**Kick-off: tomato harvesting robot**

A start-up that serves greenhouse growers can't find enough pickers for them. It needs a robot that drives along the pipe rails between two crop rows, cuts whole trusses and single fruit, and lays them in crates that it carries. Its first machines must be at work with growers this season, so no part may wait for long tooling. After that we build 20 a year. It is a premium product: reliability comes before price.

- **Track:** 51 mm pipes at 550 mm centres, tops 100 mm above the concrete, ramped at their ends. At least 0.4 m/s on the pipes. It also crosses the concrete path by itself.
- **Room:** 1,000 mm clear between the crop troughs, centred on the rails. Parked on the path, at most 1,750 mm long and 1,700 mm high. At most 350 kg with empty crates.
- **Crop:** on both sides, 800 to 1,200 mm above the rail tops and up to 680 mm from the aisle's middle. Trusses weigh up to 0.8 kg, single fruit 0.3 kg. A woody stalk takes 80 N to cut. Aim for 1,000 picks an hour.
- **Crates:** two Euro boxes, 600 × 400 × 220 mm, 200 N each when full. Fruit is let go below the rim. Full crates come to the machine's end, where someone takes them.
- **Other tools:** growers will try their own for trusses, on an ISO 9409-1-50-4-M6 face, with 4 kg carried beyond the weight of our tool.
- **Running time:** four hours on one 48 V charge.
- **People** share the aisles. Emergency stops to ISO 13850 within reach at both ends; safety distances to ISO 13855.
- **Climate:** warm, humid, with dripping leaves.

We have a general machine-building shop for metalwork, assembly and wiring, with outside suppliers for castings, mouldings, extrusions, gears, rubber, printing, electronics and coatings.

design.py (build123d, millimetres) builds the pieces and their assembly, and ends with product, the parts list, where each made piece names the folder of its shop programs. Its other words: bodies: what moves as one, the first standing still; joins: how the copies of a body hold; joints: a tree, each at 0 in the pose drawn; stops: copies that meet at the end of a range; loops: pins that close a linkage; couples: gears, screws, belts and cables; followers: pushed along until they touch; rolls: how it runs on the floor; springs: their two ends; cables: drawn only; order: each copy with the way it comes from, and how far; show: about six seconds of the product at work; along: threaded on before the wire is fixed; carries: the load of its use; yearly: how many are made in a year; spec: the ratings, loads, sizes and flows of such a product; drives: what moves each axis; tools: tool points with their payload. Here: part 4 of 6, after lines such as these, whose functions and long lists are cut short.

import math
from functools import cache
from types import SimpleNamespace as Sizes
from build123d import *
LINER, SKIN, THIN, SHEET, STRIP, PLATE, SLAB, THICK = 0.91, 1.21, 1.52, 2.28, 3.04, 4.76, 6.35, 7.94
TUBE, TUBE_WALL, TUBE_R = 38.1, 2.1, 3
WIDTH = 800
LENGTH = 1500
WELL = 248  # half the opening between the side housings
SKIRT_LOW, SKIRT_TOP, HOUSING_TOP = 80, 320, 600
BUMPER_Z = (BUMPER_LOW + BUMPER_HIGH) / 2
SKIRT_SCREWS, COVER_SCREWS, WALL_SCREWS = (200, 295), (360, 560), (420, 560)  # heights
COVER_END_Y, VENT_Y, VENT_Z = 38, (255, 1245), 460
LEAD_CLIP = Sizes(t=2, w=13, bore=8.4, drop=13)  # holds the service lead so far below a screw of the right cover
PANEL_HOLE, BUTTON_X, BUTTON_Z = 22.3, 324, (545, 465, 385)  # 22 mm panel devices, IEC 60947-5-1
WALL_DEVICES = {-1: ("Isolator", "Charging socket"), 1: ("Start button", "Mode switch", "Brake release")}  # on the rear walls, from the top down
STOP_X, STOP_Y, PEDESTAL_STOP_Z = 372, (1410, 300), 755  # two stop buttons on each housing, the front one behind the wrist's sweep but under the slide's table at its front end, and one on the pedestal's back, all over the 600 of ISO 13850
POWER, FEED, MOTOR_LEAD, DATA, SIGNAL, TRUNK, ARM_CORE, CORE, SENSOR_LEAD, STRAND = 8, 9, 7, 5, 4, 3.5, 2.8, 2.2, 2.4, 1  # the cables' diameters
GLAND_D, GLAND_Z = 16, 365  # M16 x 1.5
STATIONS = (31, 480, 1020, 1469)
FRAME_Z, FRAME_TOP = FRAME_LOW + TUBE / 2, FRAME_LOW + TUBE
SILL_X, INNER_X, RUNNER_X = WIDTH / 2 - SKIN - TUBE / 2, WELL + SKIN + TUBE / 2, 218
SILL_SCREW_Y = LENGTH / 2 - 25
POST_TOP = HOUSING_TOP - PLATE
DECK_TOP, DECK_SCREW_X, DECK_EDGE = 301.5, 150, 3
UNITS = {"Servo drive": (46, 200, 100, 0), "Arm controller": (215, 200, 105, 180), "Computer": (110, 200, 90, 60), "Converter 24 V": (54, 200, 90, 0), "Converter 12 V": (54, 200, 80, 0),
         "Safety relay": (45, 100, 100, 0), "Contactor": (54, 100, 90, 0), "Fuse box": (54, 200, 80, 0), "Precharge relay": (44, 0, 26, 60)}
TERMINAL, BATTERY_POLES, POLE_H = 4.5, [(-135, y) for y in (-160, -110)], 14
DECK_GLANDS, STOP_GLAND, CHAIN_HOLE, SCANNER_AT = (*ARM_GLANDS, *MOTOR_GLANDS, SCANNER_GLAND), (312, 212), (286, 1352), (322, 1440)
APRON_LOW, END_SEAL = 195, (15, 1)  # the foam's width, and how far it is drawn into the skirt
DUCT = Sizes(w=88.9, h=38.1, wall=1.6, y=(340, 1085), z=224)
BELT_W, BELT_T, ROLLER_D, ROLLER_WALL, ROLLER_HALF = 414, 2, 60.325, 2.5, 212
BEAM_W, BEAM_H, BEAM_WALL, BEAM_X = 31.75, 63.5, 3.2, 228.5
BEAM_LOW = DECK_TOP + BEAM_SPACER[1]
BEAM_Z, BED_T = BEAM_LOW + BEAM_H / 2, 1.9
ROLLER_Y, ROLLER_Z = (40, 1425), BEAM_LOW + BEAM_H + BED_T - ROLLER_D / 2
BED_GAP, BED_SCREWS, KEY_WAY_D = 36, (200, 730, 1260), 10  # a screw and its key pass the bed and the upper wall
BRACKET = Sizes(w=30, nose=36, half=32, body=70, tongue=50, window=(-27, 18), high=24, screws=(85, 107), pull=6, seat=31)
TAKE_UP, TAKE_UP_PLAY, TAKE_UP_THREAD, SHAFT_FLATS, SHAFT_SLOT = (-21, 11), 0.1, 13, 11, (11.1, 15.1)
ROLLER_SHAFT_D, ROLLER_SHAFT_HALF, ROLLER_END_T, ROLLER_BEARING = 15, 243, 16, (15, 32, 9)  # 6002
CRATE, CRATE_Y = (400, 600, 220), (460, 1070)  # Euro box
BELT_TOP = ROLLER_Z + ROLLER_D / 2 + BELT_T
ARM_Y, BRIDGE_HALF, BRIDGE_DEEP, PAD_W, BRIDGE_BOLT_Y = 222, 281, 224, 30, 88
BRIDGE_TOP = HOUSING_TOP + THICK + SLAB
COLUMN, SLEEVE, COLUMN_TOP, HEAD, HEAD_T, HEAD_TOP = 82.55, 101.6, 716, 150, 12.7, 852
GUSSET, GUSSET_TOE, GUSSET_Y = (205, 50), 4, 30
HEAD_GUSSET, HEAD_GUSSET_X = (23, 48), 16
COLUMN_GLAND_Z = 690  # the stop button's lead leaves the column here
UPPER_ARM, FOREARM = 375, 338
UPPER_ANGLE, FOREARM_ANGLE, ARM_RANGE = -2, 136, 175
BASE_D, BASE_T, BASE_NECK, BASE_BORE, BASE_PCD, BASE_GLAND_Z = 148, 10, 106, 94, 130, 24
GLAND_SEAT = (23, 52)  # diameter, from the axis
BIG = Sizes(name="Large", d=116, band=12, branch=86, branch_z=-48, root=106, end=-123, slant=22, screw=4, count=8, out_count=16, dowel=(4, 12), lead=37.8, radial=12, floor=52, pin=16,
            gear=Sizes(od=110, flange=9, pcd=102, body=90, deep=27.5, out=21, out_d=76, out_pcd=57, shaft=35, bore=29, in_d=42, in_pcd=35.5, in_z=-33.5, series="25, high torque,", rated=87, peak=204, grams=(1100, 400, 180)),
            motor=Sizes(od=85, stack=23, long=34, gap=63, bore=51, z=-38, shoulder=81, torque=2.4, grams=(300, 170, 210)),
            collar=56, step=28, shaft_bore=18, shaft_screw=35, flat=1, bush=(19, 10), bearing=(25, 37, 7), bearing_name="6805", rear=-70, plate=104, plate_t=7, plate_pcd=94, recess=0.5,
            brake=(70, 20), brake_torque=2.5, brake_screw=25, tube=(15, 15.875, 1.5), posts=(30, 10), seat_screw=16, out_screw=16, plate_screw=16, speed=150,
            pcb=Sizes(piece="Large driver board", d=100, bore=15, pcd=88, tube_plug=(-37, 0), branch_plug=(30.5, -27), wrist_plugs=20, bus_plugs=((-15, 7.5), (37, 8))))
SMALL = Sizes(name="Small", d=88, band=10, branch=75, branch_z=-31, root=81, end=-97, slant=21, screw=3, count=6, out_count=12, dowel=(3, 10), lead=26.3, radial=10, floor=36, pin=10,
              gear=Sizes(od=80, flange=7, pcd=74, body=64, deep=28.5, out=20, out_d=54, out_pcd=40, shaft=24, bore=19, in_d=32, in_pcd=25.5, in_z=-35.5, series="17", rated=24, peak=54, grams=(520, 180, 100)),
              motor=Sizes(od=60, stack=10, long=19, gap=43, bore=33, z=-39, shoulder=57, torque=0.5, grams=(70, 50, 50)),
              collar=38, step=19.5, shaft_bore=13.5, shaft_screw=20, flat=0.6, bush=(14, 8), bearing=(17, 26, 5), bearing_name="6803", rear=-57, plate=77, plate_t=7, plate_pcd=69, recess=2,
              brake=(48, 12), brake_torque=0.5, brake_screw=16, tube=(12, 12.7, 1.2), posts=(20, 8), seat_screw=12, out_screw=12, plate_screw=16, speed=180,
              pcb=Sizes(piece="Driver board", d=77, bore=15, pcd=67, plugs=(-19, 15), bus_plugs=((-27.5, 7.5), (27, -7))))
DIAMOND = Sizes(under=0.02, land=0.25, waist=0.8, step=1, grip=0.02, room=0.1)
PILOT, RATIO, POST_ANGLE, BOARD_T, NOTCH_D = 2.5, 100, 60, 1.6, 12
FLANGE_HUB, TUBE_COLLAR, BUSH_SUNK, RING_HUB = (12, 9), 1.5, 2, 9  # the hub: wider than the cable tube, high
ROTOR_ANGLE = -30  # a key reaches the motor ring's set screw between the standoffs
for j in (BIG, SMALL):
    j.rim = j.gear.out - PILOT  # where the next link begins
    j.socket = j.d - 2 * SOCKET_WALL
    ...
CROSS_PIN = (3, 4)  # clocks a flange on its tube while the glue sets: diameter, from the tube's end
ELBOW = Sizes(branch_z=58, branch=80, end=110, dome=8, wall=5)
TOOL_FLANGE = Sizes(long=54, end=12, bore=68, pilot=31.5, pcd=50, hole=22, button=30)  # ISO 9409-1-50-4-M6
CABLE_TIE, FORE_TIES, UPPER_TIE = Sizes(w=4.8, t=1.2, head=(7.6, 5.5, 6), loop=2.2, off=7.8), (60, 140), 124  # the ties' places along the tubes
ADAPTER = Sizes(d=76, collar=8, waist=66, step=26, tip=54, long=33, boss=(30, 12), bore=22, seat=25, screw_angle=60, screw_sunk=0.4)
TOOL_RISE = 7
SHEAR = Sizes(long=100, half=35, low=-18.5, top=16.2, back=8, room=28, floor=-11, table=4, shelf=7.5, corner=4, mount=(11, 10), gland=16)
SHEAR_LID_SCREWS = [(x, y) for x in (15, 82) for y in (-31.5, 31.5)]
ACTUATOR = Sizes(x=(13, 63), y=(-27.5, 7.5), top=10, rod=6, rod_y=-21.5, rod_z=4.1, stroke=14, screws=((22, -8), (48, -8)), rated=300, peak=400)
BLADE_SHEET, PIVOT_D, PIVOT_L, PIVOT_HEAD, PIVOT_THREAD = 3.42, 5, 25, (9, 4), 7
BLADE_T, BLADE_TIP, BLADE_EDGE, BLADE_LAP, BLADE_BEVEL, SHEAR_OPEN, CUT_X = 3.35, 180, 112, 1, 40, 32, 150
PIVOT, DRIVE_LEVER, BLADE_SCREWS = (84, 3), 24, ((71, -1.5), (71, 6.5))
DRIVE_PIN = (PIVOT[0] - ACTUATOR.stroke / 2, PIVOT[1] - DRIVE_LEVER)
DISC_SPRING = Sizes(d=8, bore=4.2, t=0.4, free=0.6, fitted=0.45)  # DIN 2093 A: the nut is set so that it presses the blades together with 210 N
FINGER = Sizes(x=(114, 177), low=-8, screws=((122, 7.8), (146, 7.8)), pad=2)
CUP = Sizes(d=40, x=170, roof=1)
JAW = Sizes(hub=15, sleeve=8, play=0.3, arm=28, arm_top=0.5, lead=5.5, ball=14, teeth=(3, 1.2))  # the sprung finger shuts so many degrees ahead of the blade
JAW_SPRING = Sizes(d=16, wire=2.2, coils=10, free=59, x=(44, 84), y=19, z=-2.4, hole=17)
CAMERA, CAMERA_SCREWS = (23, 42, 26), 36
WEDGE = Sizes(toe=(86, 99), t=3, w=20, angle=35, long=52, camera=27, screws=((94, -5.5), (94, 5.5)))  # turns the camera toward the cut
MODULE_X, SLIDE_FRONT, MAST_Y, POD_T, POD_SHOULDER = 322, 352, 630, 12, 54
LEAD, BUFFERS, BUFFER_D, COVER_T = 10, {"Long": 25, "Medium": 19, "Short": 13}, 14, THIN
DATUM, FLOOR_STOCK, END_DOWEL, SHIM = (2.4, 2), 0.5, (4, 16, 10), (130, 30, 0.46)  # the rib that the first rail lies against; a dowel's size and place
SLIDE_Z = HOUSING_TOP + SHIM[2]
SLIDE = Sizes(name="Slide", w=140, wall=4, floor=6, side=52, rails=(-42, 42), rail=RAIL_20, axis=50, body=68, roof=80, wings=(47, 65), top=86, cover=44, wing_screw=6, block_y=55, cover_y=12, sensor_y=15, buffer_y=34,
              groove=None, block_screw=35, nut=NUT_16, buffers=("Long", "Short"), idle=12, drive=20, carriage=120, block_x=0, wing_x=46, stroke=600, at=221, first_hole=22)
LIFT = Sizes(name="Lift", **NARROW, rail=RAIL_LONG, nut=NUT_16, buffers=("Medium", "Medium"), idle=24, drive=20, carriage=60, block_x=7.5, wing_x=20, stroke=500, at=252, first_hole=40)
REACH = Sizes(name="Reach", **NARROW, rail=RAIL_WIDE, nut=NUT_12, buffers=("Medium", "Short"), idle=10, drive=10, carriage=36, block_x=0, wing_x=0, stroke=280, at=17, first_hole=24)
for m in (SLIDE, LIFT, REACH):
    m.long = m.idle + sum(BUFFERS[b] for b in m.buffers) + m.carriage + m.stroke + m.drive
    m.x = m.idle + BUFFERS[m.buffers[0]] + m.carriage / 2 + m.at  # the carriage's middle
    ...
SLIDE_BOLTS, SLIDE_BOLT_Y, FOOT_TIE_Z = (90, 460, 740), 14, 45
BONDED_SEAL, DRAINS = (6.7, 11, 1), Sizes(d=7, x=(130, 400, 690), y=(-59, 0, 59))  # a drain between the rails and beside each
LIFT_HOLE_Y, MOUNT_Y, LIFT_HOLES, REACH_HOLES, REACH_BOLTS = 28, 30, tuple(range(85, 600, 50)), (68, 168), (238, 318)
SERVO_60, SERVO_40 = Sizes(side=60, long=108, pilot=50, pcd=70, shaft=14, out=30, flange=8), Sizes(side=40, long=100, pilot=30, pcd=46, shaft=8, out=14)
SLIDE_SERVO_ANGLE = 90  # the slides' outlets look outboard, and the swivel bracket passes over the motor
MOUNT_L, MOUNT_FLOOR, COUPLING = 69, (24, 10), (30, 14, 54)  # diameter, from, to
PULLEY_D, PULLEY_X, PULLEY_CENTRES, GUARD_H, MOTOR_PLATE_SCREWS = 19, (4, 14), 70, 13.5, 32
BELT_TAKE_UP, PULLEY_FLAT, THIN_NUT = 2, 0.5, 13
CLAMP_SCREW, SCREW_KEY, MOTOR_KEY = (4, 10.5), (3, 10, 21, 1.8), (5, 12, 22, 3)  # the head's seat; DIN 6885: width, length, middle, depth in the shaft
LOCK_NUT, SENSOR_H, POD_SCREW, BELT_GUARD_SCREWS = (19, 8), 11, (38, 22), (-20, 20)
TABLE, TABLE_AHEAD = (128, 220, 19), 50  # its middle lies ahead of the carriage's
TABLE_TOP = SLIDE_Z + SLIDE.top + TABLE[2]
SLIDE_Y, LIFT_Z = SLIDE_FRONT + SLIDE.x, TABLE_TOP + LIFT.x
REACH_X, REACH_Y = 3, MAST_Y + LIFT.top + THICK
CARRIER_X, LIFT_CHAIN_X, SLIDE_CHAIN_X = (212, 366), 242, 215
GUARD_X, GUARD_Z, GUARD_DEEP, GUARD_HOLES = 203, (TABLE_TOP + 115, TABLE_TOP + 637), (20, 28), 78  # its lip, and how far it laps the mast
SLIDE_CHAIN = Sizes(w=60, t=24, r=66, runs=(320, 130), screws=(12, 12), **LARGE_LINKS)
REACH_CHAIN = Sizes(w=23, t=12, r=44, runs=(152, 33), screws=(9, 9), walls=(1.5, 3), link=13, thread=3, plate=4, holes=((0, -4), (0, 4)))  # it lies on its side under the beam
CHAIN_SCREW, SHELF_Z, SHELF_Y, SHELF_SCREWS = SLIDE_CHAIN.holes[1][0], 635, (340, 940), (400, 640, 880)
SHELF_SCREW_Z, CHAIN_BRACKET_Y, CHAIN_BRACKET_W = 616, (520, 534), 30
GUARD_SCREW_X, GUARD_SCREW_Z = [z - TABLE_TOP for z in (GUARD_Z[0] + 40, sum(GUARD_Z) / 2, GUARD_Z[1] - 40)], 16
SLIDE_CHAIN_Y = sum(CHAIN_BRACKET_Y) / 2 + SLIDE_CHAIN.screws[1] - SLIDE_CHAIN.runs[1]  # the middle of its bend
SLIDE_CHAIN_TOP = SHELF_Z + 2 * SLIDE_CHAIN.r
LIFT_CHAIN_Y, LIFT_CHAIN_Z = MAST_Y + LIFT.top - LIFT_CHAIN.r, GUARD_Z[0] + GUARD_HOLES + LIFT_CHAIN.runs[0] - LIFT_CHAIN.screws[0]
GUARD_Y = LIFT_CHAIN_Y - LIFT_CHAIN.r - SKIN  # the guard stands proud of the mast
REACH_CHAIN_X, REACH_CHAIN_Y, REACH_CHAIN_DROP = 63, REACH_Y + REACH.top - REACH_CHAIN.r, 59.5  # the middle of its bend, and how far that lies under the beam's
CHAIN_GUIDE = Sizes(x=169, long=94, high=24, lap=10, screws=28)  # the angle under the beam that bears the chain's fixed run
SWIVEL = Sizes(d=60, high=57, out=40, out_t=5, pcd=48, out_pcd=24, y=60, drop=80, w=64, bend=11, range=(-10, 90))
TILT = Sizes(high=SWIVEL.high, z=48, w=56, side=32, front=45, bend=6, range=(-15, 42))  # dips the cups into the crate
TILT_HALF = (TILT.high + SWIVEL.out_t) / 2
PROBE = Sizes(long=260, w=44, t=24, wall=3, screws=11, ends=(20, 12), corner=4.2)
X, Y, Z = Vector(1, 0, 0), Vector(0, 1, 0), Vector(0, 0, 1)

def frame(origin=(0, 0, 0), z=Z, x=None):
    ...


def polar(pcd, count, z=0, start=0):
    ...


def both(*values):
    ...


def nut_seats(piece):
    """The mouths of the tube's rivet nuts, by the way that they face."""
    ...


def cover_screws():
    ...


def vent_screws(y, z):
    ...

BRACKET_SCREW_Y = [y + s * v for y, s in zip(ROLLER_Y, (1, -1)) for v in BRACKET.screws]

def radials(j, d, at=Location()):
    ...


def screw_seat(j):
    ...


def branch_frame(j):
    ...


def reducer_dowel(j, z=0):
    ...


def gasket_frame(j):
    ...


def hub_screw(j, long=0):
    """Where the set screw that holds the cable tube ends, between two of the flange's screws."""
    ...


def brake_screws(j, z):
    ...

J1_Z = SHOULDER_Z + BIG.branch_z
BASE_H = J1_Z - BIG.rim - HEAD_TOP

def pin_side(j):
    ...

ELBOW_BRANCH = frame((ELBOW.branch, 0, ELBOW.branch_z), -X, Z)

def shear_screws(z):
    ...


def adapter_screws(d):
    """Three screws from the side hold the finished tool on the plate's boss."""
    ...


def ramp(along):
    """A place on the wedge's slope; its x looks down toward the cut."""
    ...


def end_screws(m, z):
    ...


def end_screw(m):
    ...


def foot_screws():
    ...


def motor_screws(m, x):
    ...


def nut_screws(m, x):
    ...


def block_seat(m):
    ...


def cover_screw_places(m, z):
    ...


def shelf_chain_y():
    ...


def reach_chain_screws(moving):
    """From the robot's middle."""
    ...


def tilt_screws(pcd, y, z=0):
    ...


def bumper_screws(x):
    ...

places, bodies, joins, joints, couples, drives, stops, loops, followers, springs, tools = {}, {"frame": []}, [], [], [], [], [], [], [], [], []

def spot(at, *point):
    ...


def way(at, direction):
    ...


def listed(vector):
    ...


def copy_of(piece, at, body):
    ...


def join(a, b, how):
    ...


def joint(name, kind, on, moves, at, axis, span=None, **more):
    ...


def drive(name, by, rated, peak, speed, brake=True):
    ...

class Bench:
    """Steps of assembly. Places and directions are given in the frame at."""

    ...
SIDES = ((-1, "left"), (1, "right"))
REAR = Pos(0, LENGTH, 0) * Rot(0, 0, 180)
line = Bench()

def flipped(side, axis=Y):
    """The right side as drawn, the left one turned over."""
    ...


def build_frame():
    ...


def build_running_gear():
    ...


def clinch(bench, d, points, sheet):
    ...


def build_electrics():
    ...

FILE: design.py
def conveyor_side(belt, s, side):
    """A beam with a bracket and a take-up block at each end."""
    rail_ = belt.aside(f"{side} beam", Pos(s * BEAM_X, 0, 0))
    tube = rail_.put("Conveyor beam", Pos(0, 0, BEAM_Z))
    for nut in rail_.many("Rivet nut", [(0, y, BEAM_Z + BEAM_H / 2) for y in BED_SCREWS], Z, 15):
        join(nut, tube, "crimp")
    for end, y in zip((1, -1), ROLLER_Y):
        head = rail_.aside("idler end" if end > 0 else "drum end", Pos(0, y, ROLLER_Z) * flipped(end, Z))
        head.put("Take-up block")
        head.put("Roller bracket", Location(), X * s, 45)
        head.screws("Cap", 4, 16, [(0, -BRACKET.seat, z) for z in both(BRACKET.pull)], -Y)
        head.screws("Set", 5, 20, [(0, 0, BRACKET.high / 2 - TAKE_UP_PLAY - 0.01 + 20)])  # tightened once the belt runs true
        rail_.take(head, -Y * end, 80)
    rail_.screws("Sunk", 5, 16, [(s * BEAM_W / 2, y, BEAM_Z) for y in BRACKET_SCREW_Y], X * s)
    return rail_


def build_conveyor():
    line.put("Deck", Pos(0, 0, DECK_TOP - THIN), Z, 320)
    line.screws("Button", 5, 12, [(x, y, DECK_TOP) for x in both(DECK_SCREW_X) for y in STATIONS[::3]])
    feet = [(x, y) for x in both(BEAM_X) for y in STATIONS[1:3]]
    line.many("Beam spacer", [(*p, DECK_TOP) for p in feet], Z, 40)
    belt, top = line.aside("conveyor"), BEAM_LOW + BEAM_H
    bed = belt.put("Belt bed", Pos(0, 0, top))
    belt.take(conveyor_side(belt, *SIDES[0]), -Z, 60)
    belt.screws("Button", 5, 12, [(-BEAM_X, y, top + BED_T) for y in BED_SCREWS])
    roller, caps = belt.aside("idler", Pos(0, ROLLER_Y[0], ROLLER_Z)), []
    roller.put("Roller shaft", frame(z=X, x=Z))
    for s in (-1, 1):
        cap = roller.aside(f"end {s + 2}", frame((s * ROLLER_HALF, 0, 0), X * s), "idler")
        caps.append(cap.put("Roller end"))
        rings = cap.bearing("6002", Pos(0, 0, -ROLLER_BEARING[2]), Z, "frame")
        join(rings[1], caps[-1], "press")
        roller.take(cap, X * s, 70)
        roller.many("Idler shim", [(s * ROLLER_HALF, 0, 0)], X * s, 40)
        if s < 0:
            tube = roller.put("Roller tube", frame(z=X), X, 480, "idler")
    for cap in caps:
        join(cap, tube, "glue")
    belt.take(roller, X, 60)
    motor = belt.unit([("Drum motor stator", "frame"), ("Drum motor shell", "conveyor")], frame((0, ROLLER_Y[1], ROLLER_Z), X, Z), X, 60)
    band = belt.put("Conveyor belt", frame((0, ROLLER_Y[0], ROLLER_Z), X, Y), X, 480)  # endless: it goes on, and comes off, while the right side is away
    join(band, bed, "rests")
    belt.take(conveyor_side(belt, *SIDES[1]), X, 60)
    belt.screws("Button", 5, 12, [(BEAM_X, y, top + BED_T) for y in BED_SCREWS])
    line.take(belt, Z, 320)
    line.many("Cap screw M5x25", [(*p, BEAM_LOW + BEAM_WALL) for p in feet], Z, BEAM_H + 30)
    for name, y in zip(("idler", "conveyor"), ROLLER_Y):
        joint(name, "hinge", "frame", name, (0, y, ROLLER_Z), X)
    couples.append({"follows": "idler", "drive": "conveyor", "between": [tube, motor[1]], "belt": band})
    drive("conveyor", motor, 5, 10, 280, False)
    return band


def build_walls():
    for k, (s, side) in enumerate(SIDES, 1):
        wall = line.aside(f"{side} wall")
        wall.put(f"{side.title()} wall")
        if s > 0:
            wall.many("Wall grommet", [(WELL + SKIN, ROLLER_Y[1], ROLLER_Z)], X, 15)
        line.take(wall, Z, 300)
        line.screws("Button", 5, 12, [(s * WELL, y, z) for y in STATIONS for z in WALL_SCREWS], -X * s)
        join(line.put("Seam tape", Pos(0, 0, POST_TOP + PLATE / 2) * flipped(s), Z, 20), f"Top plate-{k}", "glue")  # all round the top plate, against wall and cover
        for name, z in zip(WALL_DEVICES[s], BUTTON_Z):
            line.put(name, frame((s * BUTTON_X, LENGTH, z), Y), Y, 60)
            line.put("Fixing ring", frame((s * BUTTON_X, LENGTH - SKIN, z), -Y), -Y, 60, then=X * 150 * s)
        line.many("Stop button", [(s * STOP_X, y, HOUSING_TOP) for y in STOP_Y], Z, 60)
        line.many("Fixing ring", [(s * STOP_X, y, POST_TOP) for y in STOP_Y], -Z, 45, then=X * 100 * s)
        at = frame((s * SCANNER_AT[0], SCANNER_AT[1], HOUSING_TOP), Z, Y)
        line.put("Depth camera" if s < 0 else "Laser scanner", at, Z, 30)
        line.screws("Cap", 3, 8, [spot(at, x, 0, 3) for x in both(CAMERA_SCREWS / 2)])
    line.many("Drum plug", [(ROLLER_SHAFT_HALF, ROLLER_Y[1], ROLLER_Z)], X, 180)  # after the wall, and out again before the wall is lifted


def build_bridge():
    weld = line.aside("bridge", Pos(0, ARM_Y, 0))
    plate = weld.put("Bridge plate", Pos(0, 0, HOUSING_TOP + THICK))
    for s, _ in SIDES:
        join(weld.put("Bridge pad", Pos(0, 0, HOUSING_TOP) * flipped(s, Z), -Z, 20), plate, "weld")
    stack = [plate] + [weld.put(name, Pos(0, 0, z), Z, 30) for name, z in (("Column", 0), ("Collar", COLUMN_TOP), ("Sleeve", 0), ("Head plate", HEAD_TOP))]
    for a, b in zip(stack, stack[1:]):
        join(a, b, "weld")
    for s, _ in SIDES:
        for y in both(GUSSET_Y):
            rib = weld.put("Bridge gusset", frame((s * COLUMN / 2, y, BRIDGE_TOP), -Y * s, X * s), X * s, 260)
            join(rib, plate, "weld")
            join(rib, stack[1], "weld")
    for out, across in ((X, (0,)), (-X, (0,)), (Y, both(HEAD_GUSSET_X)), (-Y, both(HEAD_GUSSET_X))):
        for u in across:
            rib = weld.put("Head gusset", frame(out * SLEEVE / 2 + Z.cross(out) * u + Z * (HEAD_TOP - HEAD_T), Z.cross(out), out), out, 40)
            join(rib, stack[3], "weld")
            join(rib, stack[4], "weld")
    line.take(weld, Z, 40)
    at = [(x, ARM_Y + y) for x in both(INNER_X) for y in both(BRIDGE_BOLT_Y)]
    line.screws("Cap", 10, 70, [(*p, BRIDGE_TOP) for p in at])
    for pair in (at[:2], at[2:]):
        line.many("Locking nut M10", [(*p, POST_TOP - TUBE) for p in pair], -Z, 16, then=X * math.copysign(200, pair[0][0]))
    line.many("Stop button", [(0, ARM_Y + SLEEVE / 2, PEDESTAL_STOP_Z)], Y, 60)
    line.many("Tool gland", [(-COLUMN / 2, ARM_Y, COLUMN_GLAND_Z)], -X, 20)


def build_shears(parent, at, name, link, cups):
    """Shears for the link, finished and set on their own bench; cups take a single fruit, fingers a truss's stalk."""
    tool, s, k, grip = parent.aside(name, at, link), SHEAR, JAW_SPRING, "cup" if cups else "finger"
    rod_body, blade_body, jaw_body = (f"{name} {part}" for part in ("rod", "blade", "jaw"))
    body = tool.put("Shear body")
    tool.put("Tool gland", frame((s.gland, s.half, -2), Y), Y, 15)
    case, rod = tool.unit([("Linear servo", link), ("Linear servo rod", rod_body)], Location(), Z, 40)
    tool.screws("Sunk", 3, 12, [(*p, s.low) for p in ACTUATOR.screws], -Z)
    spring = tool.put("Jaw spring", frame((k.x[0], k.y, k.z), X), X, 70)
    jaw = tool.put(f"Moving {grip}", Location(), X, 40, jaw_body)
    tool.put("Jaw sleeve", Pos(*PIVOT, s.floor), Z, 35)
    tool.put("Pivot screw", frame((*PIVOT, s.low + PIVOT_HEAD[1]), -Z), -Z, 45)
    shear, fixed, moving = s.table + BLADE_T, tool.aside("fixed"), tool.aside("moving", body=blade_body)
    fixed.put("Fixed blade", Pos(0, 0, shear))
    finger = fixed.put(f"Fixed {grip}", Location(), -Z, 20)
    fixed.many("Tapping screw", [(x, -y, shear) for x, y in FINGER.screws], Z, 15)
    join(pad := fixed.put(f"{grip.title()} pad", frame((0, BLADE_LAP, 0), -Y, X), Y, 20), finger, "glue")
    tool.take(fixed, Z, 90)
    tool.screws("Sunk", 3, 10, [(*p, shear) for p in BLADE_SCREWS])
    blade = moving.put("Moving blade", Pos(0, 0, shear))
    pin = moving.put("Drive pin", frame((*DRIVE_PIN, shear), -Z), -Z, 15)
    moving.put("Drive pin nut", Pos(*DRIVE_PIN, shear + BLADE_T), Z, 15)
    tool.take(moving, Z, 40)
    tool.put("Disc spring", Pos(*PIVOT, shear + BLADE_T), Z, 15)
    tool.put("Locking nut M4", Pos(*PIVOT, shear + BLADE_T + DISC_SPRING.fitted), Z, 15)
    lid = tool.aside("lid", Pos(0, 0, s.top))
    sheet = lid.put("Shear lid")
    if cups:
        clinch(lid, 3, [(*p, 0) for p in WEDGE.screws], sheet)
    tool.take(lid, Z, 20)
    tool.screws("Button", 3, 8, [(*p, s.top + SHEET) for p in SHEAR_LID_SCREWS])
    eye = tool.aside("camera", Pos(0, 0, s.top + SHEET) if cups else frame((0, -s.half, 0), -Y, X))
    eye.put("Camera wedge", Location(), Z, 20)
    eye.screws("Cap", 3, 8, [(*p, WEDGE.t) for p in WEDGE.screws])
    slope = eye.aside("slope", ramp(WEDGE.camera))
    slope.put("Depth camera", Location(), Z, 20)
    slope.many("Tapping screw", [(x, 0, 3) for x in both(CAMERA_SCREWS / 2)], Z, 15)
    tool.steps += eye.steps + slope.steps
    at = tool.at
    joint(name, "slide", link, rod_body, spot(at, *DRIVE_PIN, ACTUATOR.rod_z), way(at, X), (0, ACTUATOR.stroke))
    joint(blade_body, "hinge", link, blade_body, spot(at, *PIVOT, shear), way(at, Z), (0, SHEAR_OPEN + 1))
    joint(jaw_body, "hinge", link, jaw_body, spot(at, *PIVOT, k.z), way(at, Z), (0, SHEAR_OPEN + 1 - JAW.lead))
    loops.append({"between": [rod_body, blade_body], "at": listed(spot(at, *DRIVE_PIN, ACTUATOR.rod_z)), "axis": listed(way(at, Z)), "type": "slot", "along": listed(way(at, Y))})
    followers.append({"joint": jaw_body, "between": [jaw, pin], "toward": -1})
    springs.append({"copy": spring, **{end: [on, listed(spot(at, x, k.y, k.z))] for end, on, x in zip(("from", "to"), (link, jaw_body), k.x)}})
    stops.extend({"joint": name, "at": end, "between": [rod, case]} for end in (0, ACTUATOR.stroke))
    stops.append({"joint": jaw_body, "at": 0, "between": [jaw, pad]})
    drive(name, (case, rod), ACTUATOR.rated, ACTUATOR.peak, 28, False)  # its screw locks itself
    tools.append({"on": body, "at": listed(spot(at, CUP.x if cups else CUT_X, 0, 0)), "payload_kg": 0.3 if cups else 4})  # the arm's 5 kg, less its tool
    return Sizes(bench=tool, at=at, camera=slope.at)


def build_module(m, at, name, on, up=1, hand=1, clock=0):
    """A linear module on the body on; the body that its carriage moves is name. A servo in line is turned on its flange by clock."""
    bench, n, screw_body = Bench(name, at, on), m.nut, f"{name} screw"
    along = frame((0, 0, m.axis), X, Y)
    bench.put(f"{m.name} channel")
    bench.many("Limit sensor", [(x, hand * m.sensor_y, m.floor) for x in m.sensors], Z, 70)
    bench.screws("Sunk", 3, 16, [(x, hand * m.sensor_y, m.floor + SENSOR_H) for x in m.sensors])
    blocks = [bench.unit([(f"{m.name} rail", on), (f"{m.name} rail block", name, Pos(m.block_at, 0, 0))], Pos(0, y, m.floor), Z, 70)[1] for y in m.rails]
    for covered in (False, True):  # the blocks are pushed along for the screws under them
        bench.screws("Cap", m.rail.screw, m.rail.screw_l, [(x, y, m.floor + m.rail.h - m.rail.sink) for x, y in m.rail_screws if (abs(x - m.block_at) < m.rail.block[0] / 2 + 6) == covered])
    bench.steps[-1]["aside"] = dict.fromkeys(blocks, listed(way(at, X * (m.rail.block[0] + 15))))
    slide, face = bench.aside("carriage", body=name), m.x - m.carriage / 2
    car = slide.put(f"{m.name} carriage", Pos(m.x, 0, 0))
    screw, nut = slide.unit([(f"{m.name} ball screw", screw_body, flipped(up, Z)), (f"{m.name} ball nut", name, Pos(0, 0, face))], along, -X, m.long + 40)
    slide.screws("Cap" if m is SLIDE else "Button", n.thread, 4 * n.thread, nut_screws(m, face - n.flange[2]), -X)
    bench.take(slide, Z, 80)
    bench.screws("Cap", m.rail.thread, m.block_screw, [(m.x + x, y, block_seat(m)) for x, y in m.block_holes], Z, name)
    for k, (kind, x, inside, size, label, seat) in enumerate((("idle", 0, m.idle, n.tail, n.tail_name, m.idle - n.tail[2]), ("drive", m.long - m.drive, m.long - m.drive, n.head, n.head_name, m.long + n.proud - n.head[2]))):
        end, out = bench.aside(f"{kind} end"), X * (2 * k - 1)
        holder = end.put(f"{m.name} {kind} block", Pos(x, 0, 0))
        inner, outer = (end if k else bench).bearing(label, along * Pos(0, 0, seat), out, screw_body)  # the idle end's outer ring floats in its block
        buffer = end.put(f"{m.buffers[k]} buffer", frame((inside, -hand * m.buffer_y, m.axis - 8), -out), -out, 20)
        for a, b, how in [(outer, holder, "press")] * k + [(inner, screw, "press"), (buffer, holder, "glue")]:
            join(a, b, how)  # the screw's k5 journals are drawn at their nominal size
        bench.take(end, out, 70)
        join(bench.put("Dowel {}x{}".format(*END_DOWEL), Pos(*m.dowels[k], 0.5), -Z, 20), holder, "press")
        stops.append({"joint": name, "at": k * m.stroke - m.at, "between": [car, buffer]})
    bench.screws("Sunk", end_screw(m), 20 if m is LIFT else 16, end_screws(m, 0), -Z)
    for s in (-1, 1) if m is LIFT else ():
        bench.screws("Sunk", 5, 12, [(m.idle / 2, s * m.w / 2, FOOT_TIE_Z)], Y * s)
    if m is REACH:
        belt = bench.aside("belt", frame((m.long, 0, m.axis), X, Y * up))
        turn = f"{name} motor"
        belt.put("Thin lock nut", Location(), Z, 20, screw_body)
        belt.put("Motor plate", Location(), Z, 30)
        belt.screws("Cap", 4, 10, [(x, 0, STRIP) for x in both(MOTOR_PLATE_SCREWS)])
        motor = belt.unit([("Small servo", on), ("Small servo shaft", turn)], frame((PULLEY_CENTRES, 0, 0), -Z, X), -Z, 25)
        belt.screws("Cap", 4, 10, [(PULLEY_CENTRES + u, v, z) for u, v, z in polar(SERVO_40.pcd, 4, STRIP, 45)])
        pulleys = []
        for u, body in ((PULLEY_CENTRES, turn), (0, screw_body)):
            pulleys.append(belt.put("Pulley", frame((u, 0, 0), Z, Y), Z, 20, body))
            belt.screws("Set", 3, 5, [(u, n.end / 2 - PULLEY_FLAT + 5, sum(PULLEY_X) / 2)], Y, body)
        band = belt.put("Toothed belt", in_place="wound")  # endless: slipped over the pulleys with the motor slack; its teeth aren't drawn
        belt.put("Belt guard", Pos(0, 0, STRIP), Z, 25)
        belt.screws("Sunk", 3, 25, [(x, 0, STRIP + GUARD_H) for x in BELT_GUARD_SCREWS])
        bench.steps += belt.steps
        joint(turn, "hinge", on, turn, spot(belt.at, PULLEY_CENTRES, 0, 0), way(at, X))
        couples.append({"follows": turn, "drive": screw_body, "between": pulleys[::-1], "belt": band})
        drive(name, motor, 170, 500, 500)
    else:
        end = frame((m.long, 0, m.axis), X, Z * up)
        bench.put("Lock nut", end * Pos(0, 0, n.proud), X, 40, screw_body)
        bench.put("Screw key", end * Rot(0, 0, -90), Y * up, 20, screw_body)
        bench.put("Motor mount", end, X, 40)
        coupling = bench.put("Coupling", end, X, 70, screw_body)
        motor = bench.unit([("Servo", on, Rot(0, 0, clock)), ("Servo shaft", screw_body)], end * Pos(0, 0, MOUNT_L), X, 40)
        bench.screws("Cap", 5, 90, motor_screws(m, m.long + MOUNT_L + SERVO_60.flange), X)
        bench.many("Cap screw M4x12", [spot(end, *CLAMP_SCREW, z) for z in (COUPLING[1] + 6, COUPLING[2] - 6)], Z * up, 45, screw_body)
        for shaft in (screw, motor[1]):
            join(coupling, shaft, "clamp")
        drive(name, motor, 700, 2100, 500)
    joint(name, "slide", on, name, spot(at, m.x, 0, m.top), way(at, X), (-m.at, m.stroke - m.at))
    joint(screw_body, "hinge", on, screw_body, spot(at, 0, 0, m.axis), way(at, X))
    couples.append({"follows": screw_body, "drive": name, "ratio": -360 / LEAD, "between": [screw, nut], "unit": True})
    return bench


def close_module(m, bench, parent):
    """The cover strip goes on once the module is screwed down, but the lift's goes on at the bench."""
    cover = Bench("", bench.at, bench.body)
    cover.put(f"{m.name} cover", Pos(0, 0, m.roof), Z, 30)
    cover.screws("Button", 3, 8, cover_screw_places(m, m.roof + COVER_T))
    parent.steps += cover.steps


def build_picker(s, side):
    slide, lift, reach, swivel, tilt = (f"{side} {name}" for name in ("slide", "lift", "reach", "swivel", "tilt"))
    x = s * MODULE_X
    base = build_module(SLIDE, frame((x, SLIDE_FRONT, SLIDE_Z), Z, Y), slide, "frame", -1, clock=s * SLIDE_SERVO_ANGLE)
    base.put("Pod", Location(), -X, 20)
    base.screws("Cap", 4, 16, [(5 - POD_T, y, POD_SCREW[1]) for y in both(POD_SCREW[0])], -X)
    line.step([copy_of("Slide shim", Pos(x, SLIDE_FRONT + y, HOUSING_TOP), "frame") for y in SLIDE_BOLTS], Z, 20)  # more are added until the channel lies true on the welded top
    line.take(base, Z, 40)
    bolts = [(x + u, SLIDE_FRONT + y) for u in both(SLIDE_BOLT_Y) for y in SLIDE_BOLTS]
    line.many("Bonded seal", [(*p, SLIDE_Z + SLIDE.floor) for p in bolts], Z, 80)
    line.screws("Cap", 6, 25, [(*p, SLIDE_Z + SLIDE.floor + BONDED_SEAL[2]) for p in bolts])
    for piece, z in (("Bonded seal", POST_TOP), ("Locking nut M6", POST_TOP - BONDED_SEAL[2])):
        line.many(piece, [(*p, z) for p in bolts], -Z, 15, then=X * 120 * s)
    close_module(SLIDE, base, line)
    side_x = MODULE_X - SLIDE.w / 2
    line.put("Chain shelf", Pos(0, sum(SHELF_Y) / 2, 0) * flipped(s, Z), -X * s, 30)
    line.screws("Button", 4, 6, [(s * (side_x - THIN), y, SHELF_SCREW_Z) for y in SHELF_SCREWS], -X * s)
    column = build_module(LIFT, frame((x, MAST_Y, TABLE_TOP), Y, Z), lift, slide, hand=-s)
    close_module(LIFT, column, column)
    mast = Bench(f"{side} mast", body=slide)
    mast.put("Table", Pos(x, SLIDE_Y, TABLE_TOP - TABLE[2]))
    mast.take(column, Z, 30)
    mast.screws("Cap", 6, 25, [(x + u, MAST_Y + v, TABLE_TOP - TABLE[2] + 7) for u, v in foot_screws()], -Z)
    line.take(mast, Z, 30)
    line.screws("Cap", 6, 25, [(x + v, SLIDE_Y + u, TABLE_TOP - 7) for u, v in SLIDE.wing_holes], Z, slide)
    line.put("Chain bracket", Pos(0, sum(CHAIN_BRACKET_Y) / 2, 0) * flipped(s, Z), -X * s, 30, slide)
    line.screws("Cap", 4, 12, [(s * (MODULE_X - TABLE[0] / 2 - PLATE), y, TABLE_TOP - TABLE[2] / 2) for y in CHAIN_BRACKET_Y], -X * s, slide)
    line.unit([("Slide chain fixed run", "frame"), ("Slide chain moving run", slide)], Pos(s * SLIDE_CHAIN_X, SLIDE_CHAIN_Y, SHELF_Z + SLIDE_CHAIN.r), -X * s, 80)
    across = [s * SLIDE_CHAIN_X + u for u in both(CHAIN_SCREW)]
    line.screws("Button", 4, 6, [(u, shelf_chain_y(), SHELF_Z - THIN) for u in across], -Z)
    line.screws("Button", 4, 10, [(u, sum(CHAIN_BRACKET_Y) / 2, SLIDE_CHAIN_TOP + PLATE) for u in across], Z, slide)
    line.put("Chain guard", Pos(0, GUARD_Y, sum(GUARD_Z) / 2) * flipped(s), -X * s, 30, slide)
    line.screws("Button", 3, 5, [(s * (MODULE_X - LIFT.w / 2 - SKIN), MAST_Y + GUARD_SCREW_Z, TABLE_TOP + z) for z in GUARD_SCREW_X], -X * s, slide)
    fixed_z = GUARD_Z[0] + GUARD_HOLES
    line.unit([("Lift chain fixed run", slide), ("Lift chain moving run", lift)], frame((s * LIFT_CHAIN_X, LIFT_CHAIN_Y, LIFT_CHAIN_Z), Y, X), Y, 150)
    across = [s * LIFT_CHAIN_X + u for u in both(CHAIN_SCREW)]
    line.screws("Button", 4, 6, [(u, GUARD_Y, fixed_z) for u in across], -Y, slide)
    line.put("Carriage plate", frame((0, REACH_Y - THICK, LIFT_Z), Y, X * s), Y, 30, lift)
    line.screws("Sunk", 5, 16, [(x + v, REACH_Y, LIFT_Z + u) for u, v in LIFT.wing_holes], Y, lift)
    line.screws("Sunk", 4, 12, [(u, REACH_Y, LIFT_Z) for u in across], Y, lift)
    beam = build_module(REACH, frame((s * REACH_X, REACH_Y, LIFT_Z), Y, X * s), reach, lift, -s, -s)
    line.take(beam, Y, 30)
    line.screws("Sunk", 4, 16, [spot(beam.at, u, v, REACH.floor) for u in REACH_BOLTS for v in both(MOUNT_Y)], Y, lift)
    close_module(REACH, beam, line)
    low = LIFT_Z - REACH_CHAIN_DROP
    line.put("Chain guide", Pos(s * CHAIN_GUIDE.x, REACH_Y, LIFT_Z - REACH.w / 2), -Z, 20, lift)
    line.screws("Button", 3, 8, [(s * CHAIN_GUIDE.x + u, REACH_Y + REACH.floor / 2, LIFT_Z - REACH.w / 2 - THIN) for u in both(CHAIN_GUIDE.screws)], -Z, lift)
    line.unit([("Reach chain fixed run", lift), ("Reach chain moving run", reach)], frame((s * REACH_CHAIN_X, REACH_CHAIN_Y, low), Y, Z * s), -Z, 40)
    line.screws("Button", 3, 5, [(s * u, REACH_CHAIN_Y - REACH_CHAIN.r - THIN, low) for u in reach_chain_screws(False)], -Y, lift)
    head = line.aside(swivel, Pos(s * (REACH_X + REACH.x), REACH_Y + REACH.top, LIFT_Z), reach)
    head.put("Swivel bracket", Location(), Y, 30)
    head.screws("Cap", 5, 16, [(0, SLAB, z) for z in both(REACH.wing_y)], Y)
    head.screws("Button", 3, 10, [(s * (u - REACH_X - REACH.x), SLAB, -REACH_CHAIN_DROP) for u in reach_chain_screws(True)], Y)
    turret = head.aside("turret", frame((0, SWIVEL.y, SWIVEL.high + SWIVEL.out_t - SWIVEL.drop), Z, Y), swivel)
    motor = turret.unit([("Swivel actuator", reach), ("Swivel actuator output", swivel)], Pos(0, 0, -SWIVEL.high - SWIVEL.out_t))
    turret.put("Tilt bracket", Location(), Z, 30)
    turret.screws("Cap", 4, 12, polar(SWIVEL.out_pcd, 4, PLATE, 45))
    tilter = turret.unit([("Tilt actuator", swivel), ("Tilt actuator output", tilt)], frame((0, -TILT_HALF, TILT.z), Y, X), Z, 70)
    turret.screws("Cap", 4, 12, tilt_screws(SWIVEL.pcd, -TILT_HALF - PLATE, TILT.z), -Y)
    arm = turret.aside("arm", Pos(0, 0, TILT.z), tilt)
    arm.put("Picking arm")
    arm.put("Arm bracket", Location(), -X, 30)
    arm.screws("Cap", 5, 16, [(TILT.front - PLATE, y, 0) for y in both(PROBE.screws)], -X)
    turret.take(arm, X, 70)
    turret.screws("Cap", 4, 12, tilt_screws(SWIVEL.out_pcd, TILT_HALF + PLATE, TILT.z), Y, tilt)
    head.take(turret, Z, 140)
    head.screws("Cap", 4, 12, [(u, SWIVEL.y + v, z) for u, v, z in polar(SWIVEL.pcd, 4, -SWIVEL.drop - SLAB, 45)], -Z)
    tip = Bench(f"{side} tip", arm.at, tilt)
    tool = build_shears(tip, Pos(PROBE.long, 0, -SHEAR.mount[1]), f"{side} shears", tilt, True)
    tip.take(tool.bench, X, 30)
    tip.screws("Cap", 4, 20, [(PROBE.long - PROBE.ends[1], y, 0) for y in both(SHEAR.mount[0])], -X)
    line.steps += head.steps + tip.steps
    joint(swivel, "hinge", reach, swivel, turret.at.position, Z * -s, SWIVEL.range)
    joint(tilt, "hinge", swivel, tilt, arm.at.position, way(arm.at, Y), TILT.range)
    drive(swivel, motor, 9, 18, 180)  # its spring-applied brake takes the head's 0.4 J in 3 degrees
    drive(tilt, tilter, 9, 18, 180)
    return Sizes(slide=base.at, lift=column.at, reach=beam.at, turret=turret.at, arm=arm.at, tool=tool)


def build_joint(j, name, at, socket_at, link, output):
    """The joint's housing belongs to link; its output flange, which lies in the socket at socket_at, to output."""
    bench, g, rotor, size = Bench(name, at, link), j.gear, f"{name} rotor", j.name
    clocked, spun = at.inverse() * socket_at * Pos(0, 0, -j.rim), Rot(0, 0, ROTOR_ANGLE)
    housing = bench.put(f"{size} housing")
    stack, _ = bench.unit([(f"{size} stator", link), (f"{size} windings", link)], Location(), Z, 90)
    join(stack, housing, "glue")
    join(bench.put("Diamond pin {}x{}".format(*j.dowel), Pos(*reducer_dowel(j, -j.dowel[1] / 2 - DIAMOND.room)[0]), Z, 40), housing, "press")  # the seat centres the reducer, and the pin only clocks it
    gear = bench.aside("reducer", body=rotor)
    case, turning, wave = gear.unit([(f"{size} reducer", link), (f"{size} reducer output", output, clocked), (f"{size} reducer input", rotor, spun)])
    shaft = gear.put(f"{size} rotor shaft", spun, -Z, 20)
    bush = gear.put(f"{size} tube bush", Pos(0, 0, j.shaft_end + BUSH_SUNK), -Z, 20)
    magnets = gear.put(f"{size} rotor", Location(), -Z, 70)
    gear.screws("Cap", 3, j.shaft_screw, polar(g.in_pcd, 4, j.rotor[1], ROTOR_ANGLE), -Z)
    inner, _ = gear.bearing(j.bearing_name, Pos(0, 0, j.rear + 2 - j.bearing[2]), -Z, rotor, link)  # its outer ring floats in the rear plate
    bench.take(gear, Z, 120)
    bench.screws("Cap", j.screw, j.seat_screw, polar(g.pcd, j.count, g.flange, 180 / j.count))
    bench.put(f"{size} rear plate", Location(), -Z, 80)
    bench.screws("Cap", j.screw, j.plate_screw, polar(j.plate_pcd, 4, j.plate_back, 45), -Z)
    bench.unit([(f"{size} brake", link), (f"{size} brake disc", rotor, spun)], Location(), -Z, 70)
    bench.screws("Cap", 3, j.brake_screw, brake_screws(j, j.brake_z - j.brake[1] + 3), -Z)
    bench.put(f"{size} motor encoder ring", spun, -Z, 50, rotor)
    front = bench.aside("output", clocked * Pos(0, 0, j.rim), output)
    front.put(f"{size} output flange", Location(), Z, 20)
    front.screws("Cap", j.screw, j.out_screw, polar(g.out_pcd, j.out_count, j.band))
    core = front.aside("tube", Pos(0, 0, -j.rim))
    tube = core.put(f"{size} cable tube")
    ring = core.put(f"{size} output encoder ring", Pos(0, 0, j.rings), -Z, 20)
    front.take(core, -Z, 170)
    bench.steps += front.steps
    for a, b, how in ((magnets, shaft, "glue"), (inner, shaft, "press"), (bush, shaft, "press"), (ring, tube, "glue")):
        join(a, b, how)
    bench.many(f"Standoff M3x{j.posts[0]}", polar(j.pcb.pcd, 3, j.plate_back, POST_ANGLE), -Z, 60)
    bench.put(j.pcb.piece, frame((0, 0, j.board), -Z, X), -Z, 40)
    bench.many(f"Standoff M3x{j.posts[1]}", polar(j.pcb.pcd, 3, j.board - BOARD_T, POST_ANGLE), -Z, 40)
    # Both magnet rings are slid against a feeler of READ_GAP that lies on the board's chips, and only then locked: no other length counts toward the gap
    for screw, place, body in (("Set screw M3x4", spun * frame((j.flat - j.bearing[0] / 2 - 4, 0, j.ring_screw), -X), rotor), ("Set screw M3x5", clocked * Pos(0, 0, j.rim) * hub_screw(j, 5), output)):
        bench.put(screw, place, way(place, Z), 12, body)
    join(bench.put(f"{size} gasket", gasket_frame(j), -Z, 80), housing, "glue")  # self-adhesive
    bench.put(f"{size} cap", Location(), -Z, 80)
    bench.screws("Sunk", 3, 8, polar(j.pcb.pcd, 3, j.end, POST_ANGLE), -Z)
    joint(rotor, "hinge", link, rotor, at.position, way(at, Z))
    couples.append({"follows": rotor, "drive": name, "ratio": -RATIO, "between": [wave, case if name < "J3" else turning], "unit": True})
    drive(name, (stack, magnets), g.rated, g.peak, j.speed)
    return bench


def close_socket(j, at, body, lower_from=None, turning=False):
    for place in radials(j, screw_seat(j), at):
        out = way(place, Z)
        line.step([copy_of(f"Sunk screw M{j.screw}x{j.radial}", place, body)], out, j.radial + 5, lower_from * 100 if lower_from is not None and out.Z < 0 else None)
    line.put(f"{j.name} {'seal band' if turning else 'band'}", at, body=body, in_place="opened")  # endless: stretched over the joint and rolled into its seat


def build_tube(j, name, start, end, ends, body):
    """A tube with a bonded and pinned flange at each end, between two sockets."""
    bench, outward = Bench(name.lower(), body=body), frame(z=-Z, x=X)
    tube = bench.put(name, start * outward)
    for piece, at in zip(ends, (start, end)):
        join(flange := bench.put(piece, at * outward, way(at, Z), 50), tube, "glue")
        hole = at * outward * frame(pin_side(j) * (j.d / 2 - 0.3 - j.pin) + Z * CROSS_PIN[1], pin_side(j))
        join(bench.put(f"Spring pin {CROSS_PIN[0]}x{j.pin}", hole, way(hole, Z), 25), flange, "press")
    line.take(bench, -way(start, Z), 30)
    close_socket(j, start, body, -Z if j is SMALL else -way(start, Z))

def build_arm():
    def level(angle):
        return Vector(math.cos(math.radians(angle)), 0, math.sin(math.radians(angle)))

    upper, fore = level(UPPER_ANGLE), level(FOREARM_ANGLE)
    base = Pos(0, ARM_Y, HEAD_TOP)
    at = {"J1": frame((0, ARM_Y, J1_Z), -Z, -Y)}
    at["J2"] = frame(spot(at["J1"], BIG.branch + BIG.rim, 0, BIG.branch_z), Y, upper)
    at["J3"] = frame(at["J2"].position + upper * UPPER_ARM, Y, -upper)
    elbow = frame(spot(at["J3"], 0, 0, BIG.rim), Y, fore)
    at["J4"] = frame(spot(elbow, FOREARM, 0, ELBOW.branch_z + SMALL.branch_z), -Y, -fore)
    at["J5"] = frame(spot(at["J4"], 0, 0, SMALL.rim + SMALL.branch) - Z * SMALL.branch_z, Z, Y)
    at["J6"] = frame(spot(at["J5"], 0, 0, SMALL.rim + SMALL.branch) + X * SMALL.branch_z, -X, -Z)
    flange = frame(spot(at["J6"], 0, 0, SMALL.rim), -X, Z)
    branch = {name: place * branch_frame(BIG if name < "J4" else SMALL) for name, place in at.items()}
    sockets = {"J1": base * frame((0, 0, BASE_H), -Z, X), "J2": branch["J1"], "J3": elbow, "J4": branch["J5"], "J5": branch["J6"], "J6": flange}
    links = ("frame", "shoulder", "upper arm", "forearm", "wrist 1", "wrist 2", "hand")
    poses = (0, UPPER_ANGLE - 90, UPPER_ANGLE - FOREARM_ANGLE, 90 - FOREARM_ANGLE, -90, 0)  # from the arm's own zero, stretched upright
    units = {}
    for k, name in enumerate(at):
        inward = k < 2  # the first two housings ride on their own output
        link, output = (links[k + 1], links[k]) if inward else (links[k], links[k + 1])
        units[name] = build_joint(BIG if k < 3 else SMALL, name, at[name], sockets[name], link, output)
        joint(name, "hinge", links[k], links[k + 1], at[name].position, way(at[name], -Z if inward else Z), (-ARM_RANGE - poses[k], ARM_RANGE - poses[k]))
    dowels = line.many("Dowel 6x20", [spot(base, *p) for p in polar(BASE_PCD, 2, -11, 30)], Z, 30)
    line.put("Arm base", base, Z, 30)
    line.screws("Cap", 8, 20, [spot(base, *p) for p in polar(BASE_PCD, 4, BASE_T, 45)])
    line.put("Cable gland", base * frame((GLAND_SEAT[1], 0, BASE_GLAND_Z), X), X, 20)
    for dowel in dowels:
        join(dowel, "Head plate-1", "press")
    for name, body in (("J1", "frame"), ("J2", "shoulder")):
        line.take(units[name], -way(at[name], Z), 40)
        close_socket(BIG, sockets[name], body, turning=True)
    build_tube(BIG, "Upper arm tube", branch["J2"], branch["J3"], ("Shoulder flange", "Elbow flange"), "upper arm")
    line.take(units["J3"], upper, 40)
    close_socket(BIG, branch["J3"], "upper arm", -Z)
    line.put("Elbow", elbow, Y, 40, "forearm")
    close_socket(BIG, elbow, "forearm", -Z, turning=True)
    build_tube(SMALL, "Forearm tube", elbow * ELBOW_BRANCH, branch["J4"], ("Forearm flange", "Forearm flange"), "forearm")
    for name, body in (("J4", "forearm"), ("J5", "wrist 1"), ("J6", "wrist 2")):
        line.take(units[name], way(branch[name], Z), 40)
        close_socket(SMALL, branch[name], body, turning=name != "J4")
    line.put("Tool flange", flange, -X, 30, "hand")
    close_socket(SMALL, flange, "hand", turning=True)
    hand = line.aside("", flange * Pos(0, 0, TOOL_FLANGE.long), "hand")
    hand.put("Guiding button", frame((SMALL.d / 2, 0, TOOL_FLANGE.button - TOOL_FLANGE.long), X), X, 20)
    join(hand.many("Dowel 6x16", polar(TOOL_FLANGE.pcd, 1, -9, 45), Z, 20)[0], "Tool flange-1", "press")
    hand.put("Adapter plate", Location(), Z, 20)
    hand.screws("Sunk", 6, 20, polar(TOOL_FLANGE.pcd, 4, ADAPTER.collar))
    whole = hand.aside("tool")
    whole.put("Tool adapter")
    tool = build_shears(whole, frame((TOOL_RISE, 0, ADAPTER.long), X, Z), "shears", "hand", False)
    whole.take(tool.bench, Z, 30)
    whole.many("Cap screw M4x16", shear_screws(ADAPTER.seat), -Z, 40)
    hand.take(whole, Z, 30)
    for place in adapter_screws(ADAPTER.waist - 2 * ADAPTER.screw_sunk):
        hand.put("Sunk screw M4x25", place, way(place, Z), 30)
    line.steps += hand.steps
    for along in FORE_TIES:
        join(line.put("Cable tie", places["Forearm tube"][0] * Pos(0, 0, along), body="forearm", in_place="tied"), "Forearm tube-1", "tie")
    join(line.put("Upper arm tie", places["Upper arm tube"][0] * Pos(0, 0, UPPER_TIE) * Rot(0, 0, 90), body="upper arm", in_place="tied"), "Upper arm tube-1", "tie")
    join(line.put("Wrist tie", branch["J6"] * Pos(0, 0, SMALL.band / 2) * Rot(0, 0, 180), body="wrist 2", in_place="tied"), "Small seal band-2", "tie")
    return Sizes(at=at, elbow=elbow, flange=flange, tool=tool, base=base, links=links)


def build_covers(band):
    for name, end in (("front", Location()), ("rear", REAR)):
        for k, (s, _) in enumerate(SIDES, 1):
            y = spot(end, 0, (STATIONS[0] - TUBE / 2 + SKIN - END_SEAL[1]) / 2, 0).Y
            join(line.put("End seal", Pos(0, y, 0) * flipped(s, Z), way(end, -Y), 20), f"Side tray-{k}", "glue")
        skirt = line.aside(f"{name} skirt", end)
        skirt.put("Skirt")
        skirt.put("Safety edge", Location(), -Z, 60)
        skirt.many("Skirt grommet", [(0, SKIN, BUMPER_Z)], Y, 15)
        for s in (-1, 1):
            skirt.screws("Button", 5, 8, bumper_screws(s * (WIDTH / 2 - SKIN)), -X * s)
        line.take(skirt, way(end, -Y), LENGTH / 2 + 20)
        for s in (-1, 1):
            at = [(y, z) for y in STATIONS[:2] for z in SKIRT_SCREWS] + [(SILL_SCREW_Y, FRAME_Z)]
            line.screws("Button", 5, 12, [spot(end, s * WIDTH / 2, *p) for p in at], way(end, X * s))
    for s, side in SIDES:
        cover = line.aside(f"{side} cover", frame((s * (WIDTH / 2 - SKIN), LENGTH / 2, 0), X * s, Y * s))
        cover.put("Side cover")
        cover.many("Blanking plug" if s < 0 else "Cable gland", [(0, GLAND_Z, SKIN)], Z, 20)
        cover.many("Gland nut", [(0, GLAND_Z, 0)], -Z, 20)
        for y in VENT_Y:
            cover.put("Filter louvre", Pos(y - LENGTH / 2, 0, SKIN), Z, 30)
            cover.screws("Button", 4, 6, vent_screws(y - LENGTH / 2, 0), -Z)
        line.take(cover, X * s, 30)
        clip = cover_screws()[3] if s > 0 else None
        if clip:
            line.put("Lead clip", cover.at * Pos(*clip, SKIN), X, 20)
        line.screws("Button", 5, 12, [spot(cover.at, *p, SKIN + LEAD_CLIP.t * (p == clip)) for p in cover_screws()], X * s)
    for name, y, come in zip(("Grey crate", "Green crate"), CRATE_Y, (-Y, Y)):
        join(line.put(name, Pos(0, y, BELT_TOP), come, 800), band, "rests")


def set_rivet_nuts(step):
    """Into the coated frame, wherever a screw comes."""
    screws, bench = [at.position for name, ats in places.items() if " screw M5x" in name for at in ats], Bench()
    for piece in ("Sill", "Cross tube", "Runner", "Outer post", "Inner post", "Bearer"):
        for k, at in enumerate(places[piece], 1):
            for out, mouths in nut_seats(piece):
                out, mouths = way(at, out), [spot(at, *p) for p in mouths]
                used = [p for p in mouths if any((q - p).cross(out).length < 0.01 and 0 < (q - p).dot(out) < 20 for q in screws)]
                for nut in bench.many("Rivet nut", used, out, 15) if used else ():
                    join(nut, f"{piece}-{k}", "crimp")
    line.steps[step:step] = bench.steps


build_frame()
welded = len(line.steps)
floor_wheels = build_running_gear()
build_electrics()
conveyor_belt = build_conveyor()
build_walls()
build_bridge()
pickers = {s: build_picker(s, side) for s, side in SIDES}
arm = build_arm()
build_covers(conveyor_belt)
set_rivet_nuts(welded)


# ---- Cables, each of which carries both poles unless it is a single core.
# Rails: 48 V, 80 A from the battery through the main fuse and the isolator. Every drive's power is fed beyond the two contactors in series, through the fuse box:
#   30 A for each side's four servo drives (15 A each, 45 A peak), 15 A for the arm controller (25 A peak), and 10 A for the first 24 V converter,
#   whose 10 A feed shears, drum motor and brakes. The first contactor closes without load; the precharge relay then fills the drives' 5 mF through 22 ohm
#   (2.3 A at most), and the second contactor closes a second later, with 1 V across it.
# Between isolator and contactors: a 30 A fuse for the charging socket (4 mm2), and a 10 A fuse for 12 V, 10 A (computer, cameras, steering scanner) and the second
#   24 V converter (safety relay, coils, safety scanners, and the logic, encoders and limit sensors of the drives and the arm controller). These stay on after any stop.
# Each side has four drives: wheel, slide, lift, reach, on one CAN line from the computer. Each has its motor, brake and encoder; a module's two limit sensors
#   meet in a moulded splitter, whose trunk goes to the drive's inputs. The pull knob opens both wheel brakes by Bowden cables, so that the robot can be pushed.
# Swivels, tilts and picking shears have drivers of their own; a head cable brings them supply and bus from the arm controller's fused outputs. Cameras and steering scanner go to the computer.
# The arm controller feeds the three large boards through the hollow joints (1.5 mm2, XT30 plugs, 30 A peak); the third feeds the wrists' boards through a 10 A fuse
#   (two twin leads of 0.5 mm2, 13 A). Every plug passes the cable tubes. Each board has its motor, brake and two encoders, and the last one the guiding button
#   and, by a solder link, the bus's terminator. The controller also runs the arm's shears and the drum motor.
# Emergency stop: the five stop buttons (their contacts are spliced in series, and share two inputs), both safety edges and the contacts of pull knob and charging socket open both channels of the safety relay. It drops both contactors,
#   and every brake closes. The start button resets it, whatever the scanners see, but not while the knob is out or the charging plug is in.
# Protective stop: when one of the four safety scanners trips, all axes brake to rest within 0.3 s; the drives then lose their torque, and the arm controller watches arm and
#   tools stand still. The contactors stay shut and the belt runs on, so that a crate can be taken off. Work goes on by itself once the field is clear.
# The field reaches 1800 beyond every blade (ISO 13855: 1.6 m/s for 0.38 s, and 1175 for so low a plane): 2900 all round J1, which is 2650 before the bumper, and 2000 behind
#   the robot. In a row it ends at the crop's troughs, which fence it. The robot rolls only while arm and pickers stand, and stops from 0.5 m/s in 110.
# The mode switch's key chooses guiding instead: the scanners are muted, wheels, pickers and shears stay stopped, and the arm moves, at 250 mm/s at most,
#   only while its guiding button is held half way.
# Glands grip the loose cables. Four ties hold the tool's cables to the arm, and a clip holds the service lead to its cover. The others are tied in bundles and to the chains' ends; those ties aren't drawn
# The cables are drawn one above the other in the side housings, where they lie as a bundle on the trays
cables = []
RED, TOP, BOTTOM, SAG = "red rubber", 1, -1, 400
LANE = 2.8  # between the arm's three leads
SLIDE_LANES, LIFT_LANES, REACH_LANES = (-21, -13, 12.5, 19, 0, -6.5, 7), {4: -10, 6: 1, 2: 6.5, 3: 12}, {2: 4.5, 3: -4.5}  # where the cables lie in the chains
UPPER_WAY, LOWER_WAY, UPPER_LANE = 520, 215, 229  # heights of the cable ways in the side housings, and of the ducts' second layer


def cable(d, *corners, r=0, finish="black rubber"):
    """A cable round corners; a fourth number is a corner's radius, and a body's name says what carries the corners after it."""
    body, on, points, radii = "frame", [], [], []
    for corner in corners:
        if isinstance(corner, str):
            body = corner
        else:
            x, y, z, *own = corner
            on, points, radii = on + [body], points + [Vector(x, y, z)], radii + (own or [r or 4.5 * d])
    legs = [b - a for a, b in zip(points, points[1:])]
    wants = [0] + [radius * math.tan(math.radians(a.get_angle(b)) / 2) for radius, a, b in zip(radii[1:], legs, legs[1:])] + [0]
    room = [min(1, leg.length / (a + b + 1e-9)) for leg, a, b in zip(legs, wants, wants[1:])]
    backs = [0] + [want * min(a, b) for want, a, b in zip(wants[1:], room, room[1:])] + [0]
    through = []
    for k, leg in enumerate(legs):
        heading = leg.normalized()
        for end, at in ((k, points[k] + heading * backs[k]), (k + 1, points[k + 1] - heading * backs[k + 1])):
            if not through or (at - Vector(through[-1][1])).length > d / 2:
                through.append([on[end], listed(at), listed(heading)])
    if through[-1][1] != listed(points[-1]):
        through.append([on[-1], listed(points[-1]), listed(heading)])
    cables.append({"d": d, "finish": finish, "through": [[on[0], listed(points[0]), through[0][2]]] * (through[0][1] != listed(points[0])) + through})


def port(name, copy, end, deep, along=0):
    """A plug on the top or bottom of a unit on a panel."""
    return spot(places[name][copy - 1], along, end * (UNITS[name][1] / 2 - TERMINAL), deep)


def rise(at, z):
    """From a plug to the cable way at the height z."""
    return [at, (at.X, at.Y, z)]


def link(d, a, b, z, *via, **more):
    cable(d, *rise(a, z), *[(x, y, z) for x, y in via], *rise(b, z)[::-1], **more)


def across(bay, lane, z=None):
    """From left to right through a duct."""
    return [(x, DUCT.y[bay] + FEED * (lane - 0.5), *[z] * bool(z)) for x in both(WELL + 14)]


def device(s, k, x=0):
    """From the terminals of a button on the rear wall."""
    return [(s * BUTTON_X + x, LENGTH - 42, BUTTON_Z[k]), (s * BUTTON_X + x, LENGTH - 90, BUTTON_Z[k])]
